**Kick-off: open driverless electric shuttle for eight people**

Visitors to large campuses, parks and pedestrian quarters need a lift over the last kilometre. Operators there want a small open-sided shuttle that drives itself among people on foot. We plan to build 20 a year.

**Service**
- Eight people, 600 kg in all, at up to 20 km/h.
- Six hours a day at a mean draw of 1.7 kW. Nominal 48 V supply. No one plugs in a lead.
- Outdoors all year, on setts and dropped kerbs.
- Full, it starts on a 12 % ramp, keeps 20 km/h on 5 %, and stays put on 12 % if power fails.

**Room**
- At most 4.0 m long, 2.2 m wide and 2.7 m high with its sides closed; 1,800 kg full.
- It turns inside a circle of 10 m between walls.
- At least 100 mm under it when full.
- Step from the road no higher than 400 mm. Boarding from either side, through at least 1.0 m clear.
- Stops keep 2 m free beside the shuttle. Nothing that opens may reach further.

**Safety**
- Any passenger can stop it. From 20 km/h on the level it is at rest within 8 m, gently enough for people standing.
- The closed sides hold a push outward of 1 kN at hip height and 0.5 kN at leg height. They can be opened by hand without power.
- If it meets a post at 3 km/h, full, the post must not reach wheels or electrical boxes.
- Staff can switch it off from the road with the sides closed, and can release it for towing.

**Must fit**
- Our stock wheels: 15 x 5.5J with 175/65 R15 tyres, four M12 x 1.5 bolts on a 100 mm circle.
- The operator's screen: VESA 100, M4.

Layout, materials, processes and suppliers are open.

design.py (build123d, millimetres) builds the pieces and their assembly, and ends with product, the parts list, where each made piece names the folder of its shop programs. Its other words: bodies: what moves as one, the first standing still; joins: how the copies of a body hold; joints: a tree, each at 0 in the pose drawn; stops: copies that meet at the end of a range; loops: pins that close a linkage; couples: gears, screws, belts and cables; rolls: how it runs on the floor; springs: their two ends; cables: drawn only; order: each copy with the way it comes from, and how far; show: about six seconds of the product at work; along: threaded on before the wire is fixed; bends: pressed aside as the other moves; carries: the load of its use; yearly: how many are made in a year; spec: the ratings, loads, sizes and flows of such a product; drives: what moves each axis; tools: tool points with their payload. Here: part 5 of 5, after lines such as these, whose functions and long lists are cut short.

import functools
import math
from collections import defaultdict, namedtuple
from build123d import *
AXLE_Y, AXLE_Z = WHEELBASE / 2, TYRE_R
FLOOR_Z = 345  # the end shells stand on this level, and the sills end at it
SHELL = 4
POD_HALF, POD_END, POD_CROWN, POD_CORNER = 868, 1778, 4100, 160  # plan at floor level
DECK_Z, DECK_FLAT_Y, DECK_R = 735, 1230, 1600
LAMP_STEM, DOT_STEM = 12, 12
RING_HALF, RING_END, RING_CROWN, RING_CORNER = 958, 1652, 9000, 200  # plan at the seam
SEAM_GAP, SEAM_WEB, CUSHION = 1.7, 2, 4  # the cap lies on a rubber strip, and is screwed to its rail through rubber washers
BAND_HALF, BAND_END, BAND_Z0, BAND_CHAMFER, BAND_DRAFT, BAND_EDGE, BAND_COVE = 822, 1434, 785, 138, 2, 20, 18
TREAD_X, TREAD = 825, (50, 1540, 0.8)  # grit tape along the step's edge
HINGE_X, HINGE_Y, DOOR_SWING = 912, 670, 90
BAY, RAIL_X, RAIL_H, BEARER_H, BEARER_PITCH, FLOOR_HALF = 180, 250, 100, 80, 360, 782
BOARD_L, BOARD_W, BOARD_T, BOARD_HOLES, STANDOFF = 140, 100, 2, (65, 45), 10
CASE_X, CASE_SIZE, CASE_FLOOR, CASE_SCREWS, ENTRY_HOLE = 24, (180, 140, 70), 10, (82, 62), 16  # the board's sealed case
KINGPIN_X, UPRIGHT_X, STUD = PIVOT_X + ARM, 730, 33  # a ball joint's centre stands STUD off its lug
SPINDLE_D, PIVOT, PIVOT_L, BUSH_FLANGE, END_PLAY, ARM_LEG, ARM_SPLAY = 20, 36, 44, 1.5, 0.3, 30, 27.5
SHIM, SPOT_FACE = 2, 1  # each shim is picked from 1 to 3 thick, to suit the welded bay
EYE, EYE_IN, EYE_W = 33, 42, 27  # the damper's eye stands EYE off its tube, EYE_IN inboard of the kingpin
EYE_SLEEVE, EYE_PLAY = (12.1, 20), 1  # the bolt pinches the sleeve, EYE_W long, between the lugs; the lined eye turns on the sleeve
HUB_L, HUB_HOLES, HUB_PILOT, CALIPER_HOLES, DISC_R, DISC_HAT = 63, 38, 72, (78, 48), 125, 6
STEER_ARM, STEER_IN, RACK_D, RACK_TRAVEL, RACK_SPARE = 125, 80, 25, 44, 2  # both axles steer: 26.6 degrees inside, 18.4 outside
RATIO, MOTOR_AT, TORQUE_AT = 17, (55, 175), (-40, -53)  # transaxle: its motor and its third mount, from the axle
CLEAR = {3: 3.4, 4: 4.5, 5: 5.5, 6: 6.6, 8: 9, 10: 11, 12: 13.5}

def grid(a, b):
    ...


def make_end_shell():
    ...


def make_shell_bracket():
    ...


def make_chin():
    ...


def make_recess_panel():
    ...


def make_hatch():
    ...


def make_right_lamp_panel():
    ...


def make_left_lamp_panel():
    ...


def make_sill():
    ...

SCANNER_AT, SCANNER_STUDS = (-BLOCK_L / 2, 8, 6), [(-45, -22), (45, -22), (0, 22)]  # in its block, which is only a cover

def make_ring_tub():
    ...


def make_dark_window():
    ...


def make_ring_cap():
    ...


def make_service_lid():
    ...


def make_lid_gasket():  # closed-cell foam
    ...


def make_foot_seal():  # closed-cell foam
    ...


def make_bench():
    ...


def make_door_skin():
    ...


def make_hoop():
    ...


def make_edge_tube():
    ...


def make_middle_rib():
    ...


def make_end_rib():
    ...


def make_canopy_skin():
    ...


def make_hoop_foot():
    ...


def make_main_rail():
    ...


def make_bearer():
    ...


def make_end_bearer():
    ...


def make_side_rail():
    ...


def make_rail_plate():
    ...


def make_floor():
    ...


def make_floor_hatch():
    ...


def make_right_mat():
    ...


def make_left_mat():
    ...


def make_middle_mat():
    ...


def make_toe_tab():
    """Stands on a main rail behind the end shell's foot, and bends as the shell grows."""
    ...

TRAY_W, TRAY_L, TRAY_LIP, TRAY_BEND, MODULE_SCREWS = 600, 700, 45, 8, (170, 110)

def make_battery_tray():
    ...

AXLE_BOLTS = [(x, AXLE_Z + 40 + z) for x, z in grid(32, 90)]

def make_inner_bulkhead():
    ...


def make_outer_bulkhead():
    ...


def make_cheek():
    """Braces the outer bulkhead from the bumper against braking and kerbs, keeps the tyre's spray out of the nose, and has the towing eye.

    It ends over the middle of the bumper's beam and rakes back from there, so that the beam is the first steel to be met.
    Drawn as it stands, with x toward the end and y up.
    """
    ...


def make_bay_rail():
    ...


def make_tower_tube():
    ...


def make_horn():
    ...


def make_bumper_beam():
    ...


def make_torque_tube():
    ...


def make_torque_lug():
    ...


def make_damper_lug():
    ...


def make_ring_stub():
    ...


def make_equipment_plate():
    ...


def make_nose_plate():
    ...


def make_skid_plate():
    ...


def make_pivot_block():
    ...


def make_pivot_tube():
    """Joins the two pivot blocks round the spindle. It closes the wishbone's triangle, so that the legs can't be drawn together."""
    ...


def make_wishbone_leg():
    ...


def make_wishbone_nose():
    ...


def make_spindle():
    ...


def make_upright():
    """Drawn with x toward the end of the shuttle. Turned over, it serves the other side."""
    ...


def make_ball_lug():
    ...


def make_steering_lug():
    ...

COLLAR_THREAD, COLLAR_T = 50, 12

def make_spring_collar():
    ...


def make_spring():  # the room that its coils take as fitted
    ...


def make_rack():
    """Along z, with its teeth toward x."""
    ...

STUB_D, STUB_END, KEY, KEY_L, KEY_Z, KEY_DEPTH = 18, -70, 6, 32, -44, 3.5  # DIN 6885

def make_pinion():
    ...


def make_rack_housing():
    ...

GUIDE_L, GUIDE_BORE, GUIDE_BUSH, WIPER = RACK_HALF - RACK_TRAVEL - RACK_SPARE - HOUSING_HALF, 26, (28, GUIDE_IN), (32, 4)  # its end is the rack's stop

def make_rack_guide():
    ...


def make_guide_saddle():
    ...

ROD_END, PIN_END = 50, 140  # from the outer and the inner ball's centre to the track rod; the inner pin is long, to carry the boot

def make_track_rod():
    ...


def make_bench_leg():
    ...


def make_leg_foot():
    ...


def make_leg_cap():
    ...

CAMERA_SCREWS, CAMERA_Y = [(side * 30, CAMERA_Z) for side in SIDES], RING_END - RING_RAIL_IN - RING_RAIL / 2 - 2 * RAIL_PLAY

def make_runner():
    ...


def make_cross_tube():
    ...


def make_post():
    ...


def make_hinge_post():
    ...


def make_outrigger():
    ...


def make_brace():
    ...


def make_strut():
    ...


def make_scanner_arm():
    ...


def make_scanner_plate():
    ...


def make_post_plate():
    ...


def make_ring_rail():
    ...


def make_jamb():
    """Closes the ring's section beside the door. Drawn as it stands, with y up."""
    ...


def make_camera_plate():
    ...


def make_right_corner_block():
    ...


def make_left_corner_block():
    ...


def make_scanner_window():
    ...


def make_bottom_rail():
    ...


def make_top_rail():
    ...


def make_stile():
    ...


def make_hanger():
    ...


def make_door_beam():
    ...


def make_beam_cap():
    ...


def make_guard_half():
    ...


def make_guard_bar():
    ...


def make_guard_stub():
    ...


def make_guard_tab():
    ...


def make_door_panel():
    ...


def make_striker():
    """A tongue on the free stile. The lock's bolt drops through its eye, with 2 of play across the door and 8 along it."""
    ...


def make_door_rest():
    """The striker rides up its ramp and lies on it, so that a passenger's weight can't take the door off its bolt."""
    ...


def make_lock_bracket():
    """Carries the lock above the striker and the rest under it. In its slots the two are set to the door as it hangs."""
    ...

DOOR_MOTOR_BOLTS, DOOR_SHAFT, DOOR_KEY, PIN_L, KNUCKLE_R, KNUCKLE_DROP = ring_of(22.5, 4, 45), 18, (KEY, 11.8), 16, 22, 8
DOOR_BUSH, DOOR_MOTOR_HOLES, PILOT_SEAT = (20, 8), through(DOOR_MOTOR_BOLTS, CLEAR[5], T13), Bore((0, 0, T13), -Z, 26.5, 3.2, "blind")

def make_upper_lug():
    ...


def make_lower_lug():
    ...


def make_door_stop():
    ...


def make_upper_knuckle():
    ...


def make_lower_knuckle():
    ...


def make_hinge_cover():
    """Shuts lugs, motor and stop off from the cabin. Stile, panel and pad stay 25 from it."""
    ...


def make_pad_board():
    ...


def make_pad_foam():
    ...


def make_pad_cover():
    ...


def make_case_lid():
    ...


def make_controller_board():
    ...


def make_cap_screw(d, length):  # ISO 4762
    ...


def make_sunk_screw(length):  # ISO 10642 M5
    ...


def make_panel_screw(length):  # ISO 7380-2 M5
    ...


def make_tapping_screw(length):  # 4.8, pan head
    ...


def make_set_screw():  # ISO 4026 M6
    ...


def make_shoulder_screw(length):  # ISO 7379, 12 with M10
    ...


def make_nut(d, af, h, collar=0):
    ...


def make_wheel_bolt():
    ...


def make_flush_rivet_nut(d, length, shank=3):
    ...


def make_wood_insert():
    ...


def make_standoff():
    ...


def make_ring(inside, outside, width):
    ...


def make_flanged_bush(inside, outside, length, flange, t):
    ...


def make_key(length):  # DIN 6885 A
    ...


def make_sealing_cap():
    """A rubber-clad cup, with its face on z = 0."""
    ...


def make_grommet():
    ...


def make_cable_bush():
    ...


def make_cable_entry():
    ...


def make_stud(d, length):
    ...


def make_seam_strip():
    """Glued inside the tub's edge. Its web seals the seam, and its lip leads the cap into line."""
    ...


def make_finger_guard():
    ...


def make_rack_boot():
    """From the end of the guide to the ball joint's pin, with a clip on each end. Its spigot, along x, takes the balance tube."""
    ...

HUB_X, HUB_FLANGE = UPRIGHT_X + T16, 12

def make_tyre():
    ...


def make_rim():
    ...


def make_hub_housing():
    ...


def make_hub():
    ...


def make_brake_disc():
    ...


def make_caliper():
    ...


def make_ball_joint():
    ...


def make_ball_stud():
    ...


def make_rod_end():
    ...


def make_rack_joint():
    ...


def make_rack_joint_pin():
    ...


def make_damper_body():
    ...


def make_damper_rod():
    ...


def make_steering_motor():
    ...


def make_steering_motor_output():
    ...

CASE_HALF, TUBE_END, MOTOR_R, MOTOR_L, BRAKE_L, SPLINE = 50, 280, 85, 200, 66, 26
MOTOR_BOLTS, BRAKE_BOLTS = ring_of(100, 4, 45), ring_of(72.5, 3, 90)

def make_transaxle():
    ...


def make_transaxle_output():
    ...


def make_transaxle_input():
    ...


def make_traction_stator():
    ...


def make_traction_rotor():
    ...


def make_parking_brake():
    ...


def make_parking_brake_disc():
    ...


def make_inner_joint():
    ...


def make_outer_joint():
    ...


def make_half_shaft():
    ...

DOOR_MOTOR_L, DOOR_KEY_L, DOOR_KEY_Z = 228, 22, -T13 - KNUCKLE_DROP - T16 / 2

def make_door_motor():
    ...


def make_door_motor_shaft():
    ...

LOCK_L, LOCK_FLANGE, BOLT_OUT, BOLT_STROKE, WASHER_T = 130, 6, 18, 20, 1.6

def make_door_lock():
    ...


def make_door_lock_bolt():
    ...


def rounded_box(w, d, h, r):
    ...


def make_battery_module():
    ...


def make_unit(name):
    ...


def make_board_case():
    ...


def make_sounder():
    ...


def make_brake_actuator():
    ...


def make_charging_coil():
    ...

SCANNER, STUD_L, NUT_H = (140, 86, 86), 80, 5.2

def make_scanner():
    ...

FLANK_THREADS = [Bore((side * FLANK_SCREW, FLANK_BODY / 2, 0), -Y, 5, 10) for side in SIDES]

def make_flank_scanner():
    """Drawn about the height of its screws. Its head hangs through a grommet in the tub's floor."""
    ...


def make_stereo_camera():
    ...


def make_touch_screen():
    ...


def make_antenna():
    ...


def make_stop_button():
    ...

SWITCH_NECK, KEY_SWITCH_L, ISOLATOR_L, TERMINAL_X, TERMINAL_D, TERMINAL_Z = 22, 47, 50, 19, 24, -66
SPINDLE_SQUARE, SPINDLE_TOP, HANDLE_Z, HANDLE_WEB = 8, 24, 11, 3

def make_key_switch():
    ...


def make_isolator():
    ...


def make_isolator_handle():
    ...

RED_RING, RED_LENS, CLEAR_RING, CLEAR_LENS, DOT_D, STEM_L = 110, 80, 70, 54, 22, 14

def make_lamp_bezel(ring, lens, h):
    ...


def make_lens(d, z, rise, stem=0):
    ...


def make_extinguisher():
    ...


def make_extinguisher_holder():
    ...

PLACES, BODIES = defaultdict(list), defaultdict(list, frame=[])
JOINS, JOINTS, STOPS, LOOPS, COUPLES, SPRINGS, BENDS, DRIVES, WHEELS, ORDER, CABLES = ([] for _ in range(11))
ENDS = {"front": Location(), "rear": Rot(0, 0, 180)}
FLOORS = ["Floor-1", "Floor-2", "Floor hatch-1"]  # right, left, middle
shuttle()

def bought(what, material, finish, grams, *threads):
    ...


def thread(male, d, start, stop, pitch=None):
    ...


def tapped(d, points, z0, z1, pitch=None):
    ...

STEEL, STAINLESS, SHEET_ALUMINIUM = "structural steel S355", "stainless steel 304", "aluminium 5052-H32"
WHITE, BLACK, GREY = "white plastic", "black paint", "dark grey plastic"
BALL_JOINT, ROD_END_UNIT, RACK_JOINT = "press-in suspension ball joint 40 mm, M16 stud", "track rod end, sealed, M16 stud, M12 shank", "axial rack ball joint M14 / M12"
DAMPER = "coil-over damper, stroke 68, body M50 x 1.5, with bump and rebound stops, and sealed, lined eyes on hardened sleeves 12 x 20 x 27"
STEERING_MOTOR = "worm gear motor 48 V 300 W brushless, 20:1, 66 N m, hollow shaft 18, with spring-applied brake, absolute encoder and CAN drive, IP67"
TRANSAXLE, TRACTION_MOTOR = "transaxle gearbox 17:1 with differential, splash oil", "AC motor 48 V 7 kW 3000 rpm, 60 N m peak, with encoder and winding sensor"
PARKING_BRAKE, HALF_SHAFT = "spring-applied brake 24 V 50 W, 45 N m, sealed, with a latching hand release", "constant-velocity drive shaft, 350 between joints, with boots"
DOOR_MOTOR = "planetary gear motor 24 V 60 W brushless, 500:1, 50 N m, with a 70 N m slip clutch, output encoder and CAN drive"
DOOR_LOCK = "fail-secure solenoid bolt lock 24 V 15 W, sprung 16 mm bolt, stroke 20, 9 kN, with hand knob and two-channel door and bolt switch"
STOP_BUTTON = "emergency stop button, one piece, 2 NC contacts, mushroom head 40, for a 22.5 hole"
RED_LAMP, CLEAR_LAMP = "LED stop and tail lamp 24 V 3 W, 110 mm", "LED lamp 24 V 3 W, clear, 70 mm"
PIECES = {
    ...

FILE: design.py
    "Rack joint pin": bought(RACK_JOINT, "steel", "zinc steel", 210, thread(True, 12, PIN_END - 14, PIN_END + 22)),
    "Damper body": bought(DAMPER, "steel", "zinc steel", 1200, thread(True, COLLAR_THREAD, 24, 85, 1.5)),
    "Damper rod": bought(DAMPER, "steel", "chrome", 750),
    "Damper sleeve": bought(DAMPER, "steel", "zinc steel", 42),
    "Steering motor": bought(STEERING_MOTOR, "aluminium", "dark grey paint", 6900),
    "Steering motor output": bought(STEERING_MOTOR, "steel", "steel", 400),
    "Transaxle": bought(
        TRANSAXLE, "aluminium", "aluminium", 12500, *tapped(8, [(MOTOR_AT[0] + x, MOTOR_AT[1] + y) for x, y in MOTOR_BOLTS], CASE_HALF - 14, CASE_HALF),
        *[thread(False, 10, (BAY, z - AXLE_Z, x), (BAY - 20, z - AXLE_Z, x)) for x, z in AXLE_BOLTS], *tapped(12, [TORQUE_AT], -CASE_HALF, 20 - CASE_HALF),
    ),
    "Transaxle input": bought(TRANSAXLE, "steel", "steel", 3000),
    "Transaxle output": bought(TRANSAXLE, "steel", "steel", 3200),
    "Traction stator": bought(TRACTION_MOTOR, "aluminium", "dark grey paint", 19000, *tapped(8, BRAKE_BOLTS, MOTOR_L - 16, MOTOR_L)),
    "Traction rotor": bought(TRACTION_MOTOR, "steel", "steel", 9000),
    "Parking brake": bought(PARKING_BRAKE, "steel", BLACK, 5600),
    "Parking brake disc": bought(PARKING_BRAKE, "steel", "steel", 500),
    "Inner joint": bought(HALF_SHAFT, "steel", "blackened steel", 1900),
    "Half shaft": bought(HALF_SHAFT, "steel", BLACK, 1900),
    "Outer joint": bought(HALF_SHAFT, "steel", "blackened steel", 1600, thread(True, 20, HUB_X - KINGPIN_X + HUB_L - 2, HUB_X - KINGPIN_X + HUB_L + 13, 1.5)),
    "Door motor": bought(DOOR_MOTOR, "steel", BLACK, 3000, *tapped(5, DOOR_MOTOR_BOLTS, 0, 10)),
    "Door motor shaft": bought(DOOR_MOTOR, "steel", "steel", 90),
    "Door lock": bought(DOOR_LOCK, "steel", "zinc steel", 1700),
    "Door lock bolt": bought(DOOR_LOCK, STAINLESS, "stainless steel", 400),
    "Battery module": bought("boxed lithium-polymer battery module 51.8 V 52 Ah, in an aluminium case, with cell monitor, protection and thermistors", "aluminium", "aluminium", 21000, *tapped(6, grid(*MODULE_SCREWS), 0, 12)),
    "Contactor box": bought("contactor box 48 V, with 250 A main fuse, two contactors, precharge, two-channel safety relay with instant and delayed contacts, fused 48 V and 24 V branches and service plug, IP67", "aluminium", GREY, 3000),
    "Inverter": bought("traction inverter 48 V 350 A, CAN, with safe torque off and brake output, IP67", "aluminium", "aluminium", 3200),
    "Charger": bought("inductive charger 48 V 3.3 kW, IP67", "aluminium", "aluminium", 4200),
    "Charging coil": bought("inductive receiver coil 3.3 kW, potted", "PA6-GF30", "black plastic", 8000),
    "Converter": bought("DC converter 48 V to 24 V 600 W, isolated, with fused outputs and an enable input, IP67", "aluminium", "aluminium", 1700),
    "Brake actuator": bought("electric master cylinder 24 V 150 W, with two diode-separated supply inputs, reservoir, pressure sensor, stop input and CAN drive, IP67", "aluminium", "aluminium", 3600),
    "Computer": bought("fanless computer 24 V 60 W, eight Ethernet ports, IP65", "aluminium", BLACK, 2900),
    "Router": bought("mobile router and satellite receiver 24 V 8 W, IP65", "aluminium", "aluminium", 700),
    "Inertial unit": bought("inertial unit 24 V 2 W, IP65", "aluminium", "aluminium", 450),
    "Backup battery": bought("sealed lead backup battery 24 V 7 Ah with charger, four fused outputs of 10 A and a 60 s switch-off timer", "ABS", GREY, 5200),
    "Ethernet switch": bought("Ethernet switch 24 V 6 W, eight powered ports, IP65", "aluminium", "aluminium", 800),
    "Board case": bought(
        "flanged die-cast case 180 x 140 x 70, IP67, with a sealing cord in its rim", "aluminium", "aluminium", 750,
        *tapped(3, grid(*BOARD_HOLES), CASE_FLOOR - 8, CASE_FLOOR), *tapped(4, grid(*CASE_SCREWS), CASE_SIZE[2] - 10, CASE_SIZE[2]),
    ),
    "Sounder": bought("warning sounder 24 V 6 W, IP67, with a through socket", "PA6", "black plastic", 250, thread(False, 10, 0, 18)),
    "Laser scanner": bought("laser scanner 24 V 8 W, 110 degrees, 200 m, IP67", "aluminium", BLACK, 1000, *tapped(6, SCANNER_STUDS, SCANNER[2] - 12, SCANNER[2])),
    "Flank scanner": bought(
        "safety laser scanner 24 V 4 W, 270 degrees, 5 m, IP67", "aluminium", BLACK, 450, *[thread(False, 5, hole.at, Vector(hole.at) + hole.along * hole.depth) for hole in FLANK_THREADS]),
    "Stereo camera": bought("stereo camera 24 V 4 W", "aluminium", BLACK, 500, *tapped(5, [(x, 0) for x, z in CAMERA_SCREWS], 0, 10)),
    "Touch screen": bought("touch screen 10 inch 24 V 15 W, sealed, VESA 100", "aluminium", BLACK, 1800, *tapped(4, grid(50, 50), 0, 9)),
    "Antenna": bought("satellite and mobile antenna", "ASA", WHITE, 450, *tapped(4, grid(50, 50), 0, 9)),
    "Stop button": bought(STOP_BUTTON, "PA6", "red plastic", 45, thread(True, 22, 0, -13, 1.5)),
    "Stop button nut": bought("fixing ring M22 x 1.5", "PA6", "black plastic", 2, thread(False, 22, 0, 6, 1.5)),
    "Key switch": bought("key switch 60 V 2 A, off and on, one piece, IP67, for a 22.5 hole", "zinc", "chrome", 70, thread(True, SWITCH_NECK, -SHELL, -13, 1.5)),
    "Isolator": bought(
        "battery isolator 60 V 300 A, IP67, with terminal boots, for a 22.5 hole", "PA6-GF30", "black plastic", 380,
        thread(True, SWITCH_NECK, 0, HANDLE_Z - 1, 1.5), thread(False, 4, SPINDLE_TOP, SPINDLE_TOP - 9),
    ),
    "Isolator handle": bought("red isolator handle 70 mm, for an 8 mm square", "PA6-GF30", "red plastic", 25),
    "Switch nut": bought("panel nut M22 x 1.5, nickel-plated brass, with a sealing face", "brass", "chrome", 11, thread(False, SWITCH_NECK, 0, 5, 1.5)),
    "Step tread": bought("self-adhesive white anti-slip grit tape 50 mm, class R13, from the roll", "PVC", WHITE, 70),
    "Red lamp": bought(RED_LAMP, "ABS", "chrome", 130, thread(True, LAMP_STEM, 0, -STEM_L)),
    "Red lens": bought(RED_LAMP, "PC", "#c8102e plastic", 30),
    "Clear lamp": bought(CLEAR_LAMP, "ABS", "chrome", 55, thread(True, LAMP_STEM, 0, -STEM_L)),
    "Clear lens": bought(CLEAR_LAMP, "PC", "clear", 15),
    "Marker lamp": bought("LED marker lamp 24 V 0.3 W, 22 mm, bedded in sealant", "PC", "#a50f22 plastic", 6),
    "Extinguisher": bought("powder fire extinguisher 1 kg", "steel", "red paint", 1900),
    "Extinguisher holder": bought("clip holder for a 1 kg extinguisher", "PA6", "black plastic", 60),
    "Deck buffer": bought("rubber buffer ring 80 x 46 x 50", "rubber EPDM", "black rubber", 190),
    "Grommet": bought("rubber grommet for a 60 mm hole, 4 mm panel", "rubber EPDM", "black rubber", 12),
    "Cable entry": bought("sealing grommet IP67 for a 16 mm hole, 3 mm panel, cables of 5 to 9", "rubber EPDM", "black rubber", 2),
    "Cushion washer": bought("self-adhesive rubber washer 5.5 x 16 x 4", "rubber EPDM", "black rubber", 1),
    "Seam strip": bought("white rubber T profile 9 x 28, from the roll", "rubber EPDM", "white rubber", 330),
    "Finger guard": bought("white rubber finger guard profile 42 x 6, from the roll", "rubber EPDM", "white rubber", 100),
    "Rack boot": bought("steering rack boot 42 to 13, stroke 100, with its two clips and a spigot for a 6 mm balance tube", "rubber CR", "black rubber", 100),
    "Cable bush": bought("push-in rubber cable bush for a 20 mm hole", "rubber EPDM", "black rubber", 3),
    "Big bearing, outer ring": {"bought": "BEARING 6204"},
    "Big bearing, inner ring": {"bought": "BEARING 6204"},
    "Small bearing, outer ring": {"bought": "BEARING 6203"},
    "Small bearing, inner ring": {"bought": "BEARING 6203"},
    "Wishbone bush": bought("flanged composite bush 20 x 23 x 21.5, flange 30", "steel, bronze and ptfe", "steel", 19.6),
    "Rack bush": bought("wrapped composite bush 25 x 28 x 25", "steel, bronze and ptfe", "steel", 23),
    "Hinge bush": bought("flanged plain bush 12 x 14 x 12, flange 20, plastic", "filled pa6 with solid lubricant", GREY, 0.94),
    "Door bush": bought("plain bush 18 x 20 x 8, plastic", "filled pa6 with solid lubricant", GREY, 0.8),
    "Rack wiper": bought("sealing ring 25 x 32 x 4, one lip", "rubber NBR", "black rubber", 2),
    "Sealing cap": bought("rubber-clad bore sealing cap 28 x 4", "rubber NBR", "black rubber", 4),
    "Door key": bought("parallel key DIN6885 A 6 x 6 x 22, steel C45", "steel C45", "steel", 5.8),
    "Pinion key": bought("parallel key DIN6885 A 6 x 6 x 32, steel C45", "steel C45", "steel", 8.7),
    "Hinge pin, thread lock": bought("shoulder screw 12 x 16, M10, ISO 7379, A2", STAINLESS, "stainless steel", 37, thread(True, 10, -3, -16)),
    "Wheel bolt": bought("wheel bolt M12 x 1.5 x 30, 10.9", "steel", "zinc steel", 55, thread(True, 12, 0, -30, 1.5)),
    "Hub nut": bought("hub lock nut M20 x 1.5", "steel", "zinc steel", 45, thread(False, 20, 0, 12, 1.5)),
    "Wood insert": bought("knock-in brass insert M5 x 10, barbed", "brass", "brass", 2.6, thread(False, 5, 0, -10)),
    "Flush rivet nut M10": bought("steel rivet nut M10 x 21 with a small countersunk head, knurled", "steel", "zinc steel", 9, thread(False, 10, -3, -21)),
    "Flush rivet nut M5": bought("stainless rivet nut M5 x 11 with a small countersunk head", STAINLESS, "stainless steel", 1.6, thread(False, 5, -3, -11)),
    "Long rivet nut M5": bought("stainless rivet nut M5 x 14 with a small countersunk head, grip 3 to 5.5", STAINLESS, "stainless steel", 2, thread(False, 5, -6, -14)),
    "Flush rivet nut M6": bought("aluminium rivet nut M6 x 13 with a small countersunk head", "aluminium", "aluminium", 1.3, thread(False, 6, -3, -13)),
    "Shim": bought("hardened shim washer 12.5 x 30 x 2", "steel", "zinc steel", 9),
    "Standoff": bought("brass board pillar M3 x 10, male and female", "brass", "brass", 2, thread(True, 3, 0, -6), thread(False, 3, STANDOFF, STANDOFF - 7)),
    "Panel screw, nylon patch": bought("button head flange screw ISO 7380-2 M5 x 16, A2, with a nylon locking patch", STAINLESS, "stainless steel", 3.5, thread(True, 5, 0, -16)),
    "Pad screw, nylon patch": bought("button head flange screw ISO 7380-2 M5 x 12, A2, with a nylon locking patch", STAINLESS, "stainless steel", 3, thread(True, 5, 0, -12)),
    **{f"Sunk screw {size}": {"bought": f"ISO10642 {size}", "finish": "stainless steel"} for size in ("M5x12", "M5x16")},
    "Tapping screw": {"bought": "TAPPING 4.8x16", "finish": "stainless steel"},
    "Set screw, thread lock": {"bought": "ISO4026 M6x10"},
    "Ball stud nut": {"bought": "ISO7040 M16"},
    "Damper bolt": {"bought": "ISO4762 M12x60"},
    "Damper nut": {"bought": "ISO7040 M12"},
    "Washer M6": {"bought": "ISO7089 M6"},
    "Thin nut": {"bought": "ISO4035 M12"},
    "Aiming stud, thread lock": {"bought": f"ROD M6x{STUD_L}"},
    "Aiming nut": {"bought": "ISO4032 M6"},
    **{f"Screw {size}, nylon patch": {"bought": f"ISO4762 {size}"} for size in ("M4x10", "M5x16")},  # a liquid lock would crack the plastic cases
    "Screw M3x6": {"bought": "ISO4762 M3x6"},
    **{
        f"Screw {size}, thread lock": {"bought": f"ISO4762 {size}"}
        for size in ("M5x10", "M5x20", "M6x12", "M6x16", "M8x20", "M8x80", "M8x100", "M10x20", "M10x30", "M12x25")
    },
}


def copies(name, piece):
    return [place * piece for place in PLACES[name]]


if __name__ == "__main__":
    assembly = Compound(children=[
        *copies("End shell", make_end_shell()),  # End shell
        *copies("Chin", make_chin()),  # Chin
        *copies("Recess panel", make_recess_panel()),  # Recess panel
        *copies("Hatch", make_hatch()),  # Hatch
        *copies("Right lamp panel", make_right_lamp_panel()),  # Right lamp panel
        *copies("Left lamp panel", make_left_lamp_panel()),  # Left lamp panel
        *copies("Sill", make_sill()),  # Sill
        *copies("Ring tub", make_ring_tub()),  # Ring tub
        *copies("Ring cap", make_ring_cap()),  # Ring cap
        *copies("Bench", make_bench()),  # Bench
        *copies("Door skin", make_door_skin()),  # Door skin
        *copies("Dark window", make_dark_window()),  # Dark window
        *copies("Scanner window", make_scanner_window()),  # Scanner window
        *copies("Right corner block", make_right_corner_block()),  # Right corner block
        *copies("Left corner block", make_left_corner_block()),  # Left corner block
        *copies("Hoop", make_hoop()),  # Hoop
        *copies("Hoop foot", make_hoop_foot()),  # Hoop foot
        *copies("Middle rib", make_middle_rib()),  # Middle rib
        *copies("End rib", make_end_rib()),  # End rib
        *copies("Bench leg", make_bench_leg()),  # Bench leg
        *copies("Leg foot", make_leg_foot()),  # Leg foot
        *copies("Leg cap", make_leg_cap()),  # Leg cap
        *copies("Edge tube", make_edge_tube()),  # Edge tube
        *copies("Canopy skin", make_canopy_skin()),  # Canopy skin
        *copies("Main rail", make_main_rail()),  # Main rail
        *copies("Bearer", make_bearer()),  # Bearer
        *copies("End bearer", make_end_bearer()),  # End bearer
        *copies("Side rail", make_side_rail()),  # Side rail
        *copies("Rail plate", make_rail_plate()),  # Rail plate
        *copies("Toe tab", make_toe_tab()),  # Toe tab
        *copies("Inner bulkhead", make_inner_bulkhead()),  # Inner bulkhead
        *copies("Outer bulkhead", make_outer_bulkhead()),  # Outer bulkhead
        *copies("Bay rail", make_bay_rail()),  # Bay rail
        *copies("Tower tube", make_tower_tube()),  # Tower tube
        *copies("Horn", make_horn()),  # Horn
        *copies("Bumper beam", make_bumper_beam()),  # Bumper beam
        *copies("Cheek", make_cheek()),  # Cheek
        *copies("Nose plate", make_nose_plate()),  # Nose plate
        *copies("Equipment plate", make_equipment_plate()),  # Equipment plate
        *copies("Damper lug", make_damper_lug()),  # Damper lug
        *copies("Ring stub", make_ring_stub()),  # Ring stub
        *copies("Torque tube", make_torque_tube()),  # Torque tube
        *copies("Torque lug", make_torque_lug()),  # Torque lug
        *copies("Pivot block", make_pivot_block()),  # Pivot block
        *copies("Wishbone leg", make_wishbone_leg()),  # Wishbone leg
        *copies("Wishbone nose", make_wishbone_nose()),  # Wishbone nose
        *copies("Upright", make_upright()),  # Upright
        *copies("Ball lug", make_ball_lug()),  # Ball lug
        *copies("Steering lug", make_steering_lug()),  # Steering lug
        *copies("Cross tube", make_cross_tube()),  # Cross tube
        *copies("Runner", make_runner()),  # Runner
        *copies("Post", make_post()),  # Post
        *copies("Hinge post", make_hinge_post()),  # Hinge post
        *copies("Outrigger", make_outrigger()),  # Outrigger
        *copies("Brace", make_brace()),  # Brace
        *copies("Post plate", make_post_plate()),  # Post plate
        *copies("Strut", make_strut()),  # Strut
        *copies("Ring rail", make_ring_rail()),  # Ring rail
        *copies("Jamb", make_jamb()),  # Jamb
        *copies("Camera plate", make_camera_plate()),  # Camera plate
        *copies("Upper lug", make_upper_lug()),  # Upper lug
        *copies("Lower lug", make_lower_lug()),  # Lower lug
        *copies("Door stop", make_door_stop()),  # Door stop
        *copies("Scanner arm", make_scanner_arm()),  # Scanner arm
        *copies("Scanner plate", make_scanner_plate()),  # Scanner plate
        *copies("Floor", make_floor()),  # Floor
        *copies("Floor hatch", make_floor_hatch()),  # Floor hatch
        *copies("Battery tray", make_battery_tray()),  # Battery tray
        *copies("Case lid", make_case_lid()),  # Case lid
        *copies("Skid plate", make_skid_plate()),  # Skid plate
        *copies("Door panel", make_door_panel()),  # Door panel
        *copies("Beam cap", make_beam_cap()),  # Beam cap
        *copies("Service lid", make_service_lid()),  # Service lid
        *copies("Door beam", make_door_beam()),  # Door beam
        *copies("Shell bracket", make_shell_bracket()),  # Shell bracket
        *copies("Rack housing", make_rack_housing()),  # Rack housing
        *copies("Rack guide", make_rack_guide()),  # Rack guide
        *copies("Spring collar", make_spring_collar()),  # Spring collar
        *copies("Guide saddle", make_guide_saddle()),  # Guide saddle
        *copies("Spindle", make_spindle()),  # Spindle
        *copies("Track rod", make_track_rod()),  # Track rod
        *copies("Rack", make_rack()),  # Rack
        *copies("Pinion", make_pinion()),  # Pinion
        *copies("Spring", make_spring()),  # Spring
        *copies("Bottom rail", make_bottom_rail()),  # Bottom rail
        *copies("Top rail", make_top_rail()),  # Top rail
        *copies("Stile", make_stile()),  # Stile
        *copies("Hanger", make_hanger()),  # Hanger
        *copies("Guard half", make_guard_half()),  # Guard half
        *copies("Guard bar", make_guard_bar()),  # Guard bar
        *copies("Guard tab", make_guard_tab()),  # Guard tab
        *copies("Upper knuckle", make_upper_knuckle()),  # Upper knuckle
        *copies("Lower knuckle", make_lower_knuckle()),  # Lower knuckle
        *copies("Striker", make_striker()),  # Striker
        *copies("Pad board", make_pad_board()),  # Pad board
        *copies("Pad foam", make_pad_foam()),  # Pad foam
        *copies("Lid gasket", make_lid_gasket()),  # Lid gasket
        *copies("Foot seal", make_foot_seal()),  # Foot seal
        *copies("Pad cover", make_pad_cover()),  # Pad cover
        *copies("Controller board", make_controller_board()),  # Controller board
        *copies("Lock bracket", make_lock_bracket()),  # Lock bracket
        *copies("Door rest", make_door_rest()),  # Door rest
        *copies("Hinge cover", make_hinge_cover()),  # Hinge cover
        *copies("Right mat", make_right_mat()),  # Right mat
        *copies("Left mat", make_left_mat()),  # Left mat
        *copies("Middle mat", make_middle_mat()),  # Middle mat
        *copies("Guard stub", make_guard_stub()),  # Guard stub
        *copies("Pivot tube", make_pivot_tube()),  # Pivot tube
        *copies("Rim", make_rim()),  # Rim
        *copies("Tyre", make_tyre()),  # Tyre
        *copies("Hub housing", make_hub_housing()),  # Hub housing
        *copies("Hub", make_hub()),  # Hub
        *copies("Brake disc", make_brake_disc()),  # Brake disc

        *copies("Caliper", make_caliper()),  # Caliper
        *copies("Ball joint", make_ball_joint()),  # Ball joint
        *copies("Ball stud", make_ball_stud()),  # Ball stud
        *copies("Rod end", make_rod_end()),  # Rod end
        *copies("Rod end stud", make_ball_stud()),  # Rod end stud
        *copies("Rack joint", make_rack_joint()),  # Rack joint
        *copies("Rack joint pin", make_rack_joint_pin()),  # Rack joint pin
        *copies("Damper body", make_damper_body()),  # Damper body
        *copies("Damper rod", make_damper_rod()),  # Damper rod
        *copies("Damper sleeve", make_ring(*EYE_SLEEVE, EYE_W)),  # Damper sleeve
        *copies("Steering motor", make_steering_motor()),  # Steering motor
        *copies("Steering motor output", make_steering_motor_output()),  # Steering motor output
        *copies("Transaxle", make_transaxle()),  # Transaxle
        *copies("Transaxle input", make_transaxle_input()),  # Transaxle input
        *copies("Transaxle output", make_transaxle_output()),  # Transaxle output
        *copies("Traction stator", make_traction_stator()),  # Traction stator
        *copies("Traction rotor", make_traction_rotor()),  # Traction rotor
        *copies("Parking brake", make_parking_brake()),  # Parking brake
        *copies("Parking brake disc", make_parking_brake_disc()),  # Parking brake disc
        *copies("Inner joint", make_inner_joint()),  # Inner joint
        *copies("Half shaft", make_half_shaft()),  # Half shaft
        *copies("Outer joint", make_outer_joint()),  # Outer joint
        *copies("Door motor", make_door_motor()),  # Door motor
        *copies("Door motor shaft", make_door_motor_shaft()),  # Door motor shaft
        *copies("Door lock", make_door_lock()),  # Door lock
        *copies("Door lock bolt", make_door_lock_bolt()),  # Door lock bolt
        *copies("Battery module", make_battery_module()),  # Battery module
        *copies("Contactor box", make_unit("Contactor box")),  # Contactor box
        *copies("Inverter", make_unit("Inverter")),  # Inverter
        *copies("Charger", make_unit("Charger")),  # Charger
        *copies("Charging coil", make_charging_coil()),  # Charging coil
        *copies("Converter", make_unit("Converter")),  # Converter
        *copies("Brake actuator", make_brake_actuator()),  # Brake actuator
        *copies("Computer", make_unit("Computer")),  # Computer
        *copies("Router", make_unit("Router")),  # Router
        *copies("Inertial unit", make_unit("Inertial unit")),  # Inertial unit
        *copies("Backup battery", make_unit("Backup battery")),  # Backup battery
        *copies("Ethernet switch", make_unit("Ethernet switch")),  # Ethernet switch
        *copies("Board case", make_board_case()),  # Board case
        *copies("Sounder", make_sounder()),  # Sounder
        *copies("Laser scanner", make_scanner()),  # Laser scanner
        *copies("Flank scanner", make_flank_scanner()),  # Flank scanner
        *copies("Stereo camera", make_stereo_camera()),  # Stereo camera
        *copies("Touch screen", make_touch_screen()),  # Touch screen
        *copies("Antenna", make_antenna()),  # Antenna
        *copies("Stop button", make_stop_button()),  # Stop button
        *copies("Stop button nut", make_ring(22, 29, 6)),  # Stop button nut
        *copies("Key switch", make_key_switch()),  # Key switch
        *copies("Isolator", make_isolator()),  # Isolator
        *copies("Isolator handle", make_isolator_handle()),  # Isolator handle
        *copies("Switch nut", make_nut(SWITCH_NECK, 27, 5)),  # Switch nut
        *copies("Step tread", rounded_box(*TREAD, 5)),  # Step tread
        *copies("Red lamp", make_lamp_bezel(RED_RING, RED_LENS, 20)),  # Red lamp
        *copies("Red lens", make_lens(RED_LENS, 16, 12)),  # Red lens
        *copies("Clear lamp", make_lamp_bezel(CLEAR_RING, CLEAR_LENS, 16)),  # Clear lamp
        *copies("Clear lens", make_lens(CLEAR_LENS, 12, 9)),  # Clear lens
        *copies("Marker lamp", make_lens(DOT_D, 0, 6, DOT_STEM)),  # Marker lamp
        *copies("Extinguisher", make_extinguisher()),  # Extinguisher
        *copies("Extinguisher holder", make_extinguisher_holder()),  # Extinguisher holder
        *copies("Deck buffer", make_ring(46, 80, BAND_Z0 - DECK_Z)),  # Deck buffer
        *copies("Grommet", make_grommet()),  # Grommet
        *copies("Cable entry", make_cable_entry()),  # Cable entry
        *copies("Cushion washer", make_ring(CLEAR[5], 16, CUSHION)),  # Cushion washer
        *copies("Seam strip", make_seam_strip()),  # Seam strip
        *copies("Finger guard", make_finger_guard()),  # Finger guard
        *copies("Rack boot", make_rack_boot()),  # Rack boot
        *copies("Cable bush", make_cable_bush()),  # Cable bush
        *copies("Big bearing, outer ring", make_ring(29.2, 47, 14)),  # Big bearing, outer ring
        *copies("Big bearing, inner ring", make_ring(20, 28.6, 14)),  # Big bearing, inner ring
        *copies("Small bearing, outer ring", make_ring(24.9, 40, 12)),  # Small bearing, outer ring
        *copies("Small bearing, inner ring", make_ring(17, 24.4, 12)),  # Small bearing, inner ring
        *copies("Wishbone bush", make_flanged_bush(SPINDLE_D, 23, 21.5, 30, BUSH_FLANGE)),  # Wishbone bush
        *copies("Rack bush", make_ring(RACK_D, *GUIDE_BUSH)),  # Rack bush
        *copies("Hinge bush", make_flanged_bush(12, 14, 12, 20, 1)),  # Hinge bush
        *copies("Door bush", make_ring(DOOR_SHAFT + 0.05, *DOOR_BUSH)),  # Door bush
        *copies("Rack wiper", make_ring(RACK_D - 1, *WIPER)),  # Rack wiper
        *copies("Sealing cap", make_sealing_cap()),  # Sealing cap
        *copies("Door key", make_key(DOOR_KEY_L)),  # Door key
        *copies("Pinion key", make_key(KEY_L)),  # Pinion key
        *copies("Damper bolt", make_cap_screw(12, 60)),  # Damper bolt
        *copies("Hinge pin, thread lock", make_shoulder_screw(PIN_L)),  # Hinge pin, thread lock
        *copies("Wheel bolt", make_wheel_bolt()),  # Wheel bolt
        *copies("Hub nut", make_nut(20, 30, 12)),  # Hub nut
        *copies("Wood insert", make_wood_insert()),  # Wood insert
        *copies("Flush rivet nut M10", make_flush_rivet_nut(10, 21)),  # Flush rivet nut M10
        *copies("Flush rivet nut M5", make_flush_rivet_nut(5, 11)),  # Flush rivet nut M5
        *copies("Long rivet nut M5", make_flush_rivet_nut(5, 14, 6)),  # Long rivet nut M5
        *copies("Flush rivet nut M6", make_flush_rivet_nut(6, 13)),  # Flush rivet nut M6
        *copies("Shim", make_ring(12.5, 30, SHIM)),  # Shim
        *copies("Standoff", make_standoff()),  # Standoff
        *copies("Panel screw, nylon patch", make_panel_screw(16)),  # Panel screw, nylon patch
        *copies("Pad screw, nylon patch", make_panel_screw(12)),  # Pad screw, nylon patch
        *copies("Sunk screw M5x12", make_sunk_screw(12)),  # Sunk screw M5x12
        *copies("Sunk screw M5x16", make_sunk_screw(16)),  # Sunk screw M5x16
        *copies("Tapping screw", make_tapping_screw(16)),  # Tapping screw
        *copies("Set screw, thread lock", make_set_screw()),  # Set screw, thread lock
        *copies("Ball stud nut", make_nut(16, 24, 14.8, 19.6)),  # Ball stud nut
        *copies("Damper nut", make_nut(12, 18, 10.8, 14.4)),  # Damper nut
        *copies("Washer M6", make_ring(6.4, 12, WASHER_T)),  # Washer M6
        *copies("Thin nut", make_nut(12, 18, 6)),  # Thin nut
        *copies("Aiming stud, thread lock", make_stud(6, STUD_L)),  # Aiming stud, thread lock
        *copies("Aiming nut", make_nut(6, 10, NUT_H)),  # Aiming nut
        *copies("Screw M4x10, nylon patch", make_cap_screw(4, 10)),  # Screw M4x10, nylon patch
        *copies("Screw M5x16, nylon patch", make_cap_screw(5, 16)),  # Screw M5x16, nylon patch
        *copies("Screw M3x6", make_cap_screw(3, 6)),  # Screw M3x6
        *copies("Screw M5x10, thread lock", make_cap_screw(5, 10)),  # Screw M5x10, thread lock
        *copies("Screw M5x20, thread lock", make_cap_screw(5, 20)),  # Screw M5x20, thread lock
        *copies("Screw M6x12, thread lock", make_cap_screw(6, 12)),  # Screw M6x12, thread lock
        *copies("Screw M6x16, thread lock", make_cap_screw(6, 16)),  # Screw M6x16, thread lock
        *copies("Screw M8x20, thread lock", make_cap_screw(8, 20)),  # Screw M8x20, thread lock
        *copies("Screw M8x80, thread lock", make_cap_screw(8, 80)),  # Screw M8x80, thread lock
        *copies("Screw M8x100, thread lock", make_cap_screw(8, 100)),  # Screw M8x100, thread lock
        *copies("Screw M10x20, thread lock", make_cap_screw(10, 20)),  # Screw M10x20, thread lock
        *copies("Screw M10x30, thread lock", make_cap_screw(10, 30)),  # Screw M10x30, thread lock
        *copies("Screw M12x25, thread lock", make_cap_screw(12, 25)),  # Screw M12x25, thread lock
    ])

product = {
    "name": "Driverless electric shuttle, eight passengers",
    "yearly": 20,
    "pieces": PIECES,
    "bodies": dict(BODIES),
    "joins": JOINS,
    "joints": JOINTS,
    "stops": STOPS,
    "loops": LOOPS,
    "couples": COUPLES,
    "springs": SPRINGS,
    "bends": BENDS,
    "drives": DRIVES,
    "rolls": {"along": [0, 1, 0], "wheels": WHEELS},
    # 48 V rail: four modules, 51.8 V 208 Ah, through the isolator (300 A, in the plus lead) and the contactor box (250 A slow fuse), on 35 mm2 cable.
    #   Inverter, 160 A rated, 350 A peak: traction motor (three phases, encoder and winding sensor) and parking brake (24 V output).
    #   Steering motors, 15 A peak each, on 2.5 mm2: drive, encoder and holding brake built in.
    #   Charger, 65 A on two 25 mm2 cores, fed by the coil. Converter, 13 A, ahead of the contactors. Each branch has its fuse in the box.
    # 24 V rail: converter, 25 A, with the backup battery behind it; a 4 mm2 pair feeds the rear half through the contactor box.
    #   The key switch, on two cores, closes the converter's enable input. Without the converter, by key, isolator or fault, the safety relay drops;
    #     the backup battery feeds both brake actuators, the board and the Ethernet switch for 60 s, and then switches itself off.
    #   Brake actuators, 7 A each, have two supplies: the front one from the converter, the rear one through the inverter's lead,
    #     and each its own fused 2.5 mm2 pair from the backup battery. The wheel encoders plug into them.
    #   Door rail, switched by the safety relay: door motors, 3 A each, and locks, 0.6 A each while drawn. Each has its own lead to the box.
    #   Controller board, 5 A fuse, with one lead on each plug. It makes its own 3.3 V, 0.5 A.
    #     front, rear: 24 V, white lamps, tail lamps, stop lamps, left and right marker lamps, and at the front the sounder.
    #     relay: leave to run and the two locks, out; the stop chain and the two door switches, read only.
    #   Ethernet switch and computer: scanners, cameras and screen on powered ports; router, antenna and inertial unit.
    #     A door moves only while its flank's scanner sees its sweep clear, and the shuttle pulls away only while both see 0.5 m clear beside it.
    # CAN buses. Traction: board, front brake actuator, contactor box (cell monitors), inverter, rear brake actuator.
    #   Steering: board, front motor, rear motor. Body: board, contactor box, and from there in the leads of both door motors.
    # Stop chain: four buttons in series on two channels, wired straight to the safety relay; the board has no part in it.
    #   At once the relay takes the inverter's torque and the door rail off, and opens two cores of the traction leads, on which both actuators brake at 0.3 g.
    #   The steering keeps its power. After 3 s, at rest, the contactors drop, and the parking brake and the steering's brakes close.
    #   The locks' switches, on two channels, keep the torque off while a door is not shut and bolted.
    # The last two are air hoses, 6 x 4: each joins the two boots of a steering rack.
    "cables": CABLES,
    "order": ORDER,
    "show": [
        {"move": {"right door lock": BOLT_STROKE, "left door lock": BOLT_STROKE}, "seconds": 0.2},
        {"move": {"right door": DOOR_SWING, "left door": DOOR_SWING}, "seconds": 1.4},
        {"move": {"right door": 0, "left door": 0}, "seconds": 1.1},
        {"move": {"right door lock": 0, "left door lock": 0}, "seconds": 0.2},
        {"light": True, "seconds": 0.3},
        {"move": {"roll": 700, "front right lower wishbone": 6, "front left lower wishbone": 6}, "seconds": 0.8},
        {"move": {"roll": 1400, "front right lower wishbone": 0, "front left lower wishbone": 0, "rear right lower wishbone": 6, "rear left lower wishbone": 6}, "seconds": 0.8},
        {"move": {"roll": 2100, "rear right lower wishbone": 0, "rear left lower wishbone": 0, "front steering": 130, "rear steering": -130}, "seconds": 1},
        {"move": {"roll": 3000, "front steering": -130, "rear steering": 130}, "seconds": 2},
    ],
    "tools": [{"on": "Floor hatch-1", "at": [0, 0, FLOOR_Z], "payload_kg": 600}],
    "carries": [  # three people on each bench, and two standing
        {"on": ["Bench-1"], "newtons": 2250},
        {"on": ["Bench-2"], "newtons": 2250},
        {"on": FLOORS, "newtons": 1500},
    ],
    "spec": {
        "size": [2 * RING_HALF, 2 * POD_END, 2380],
        "grams": 900000,
        "volts": 48,
        "watts": 1700,  # mean, in service
        "run_hours": 6,
        "use": "vehicle, outdoor",
        "mates": [["Hub-1", "PCD 100"], ["Service lid-1", "VESA 100"]],
        "work": [{"drive": f"{name} steering", "by": "motor", "out": f"{name} rack", "travel": 2 * RACK_TRAVEL, "newtons": 3000, "rated": 66000} for name in ENDS],
    },
}
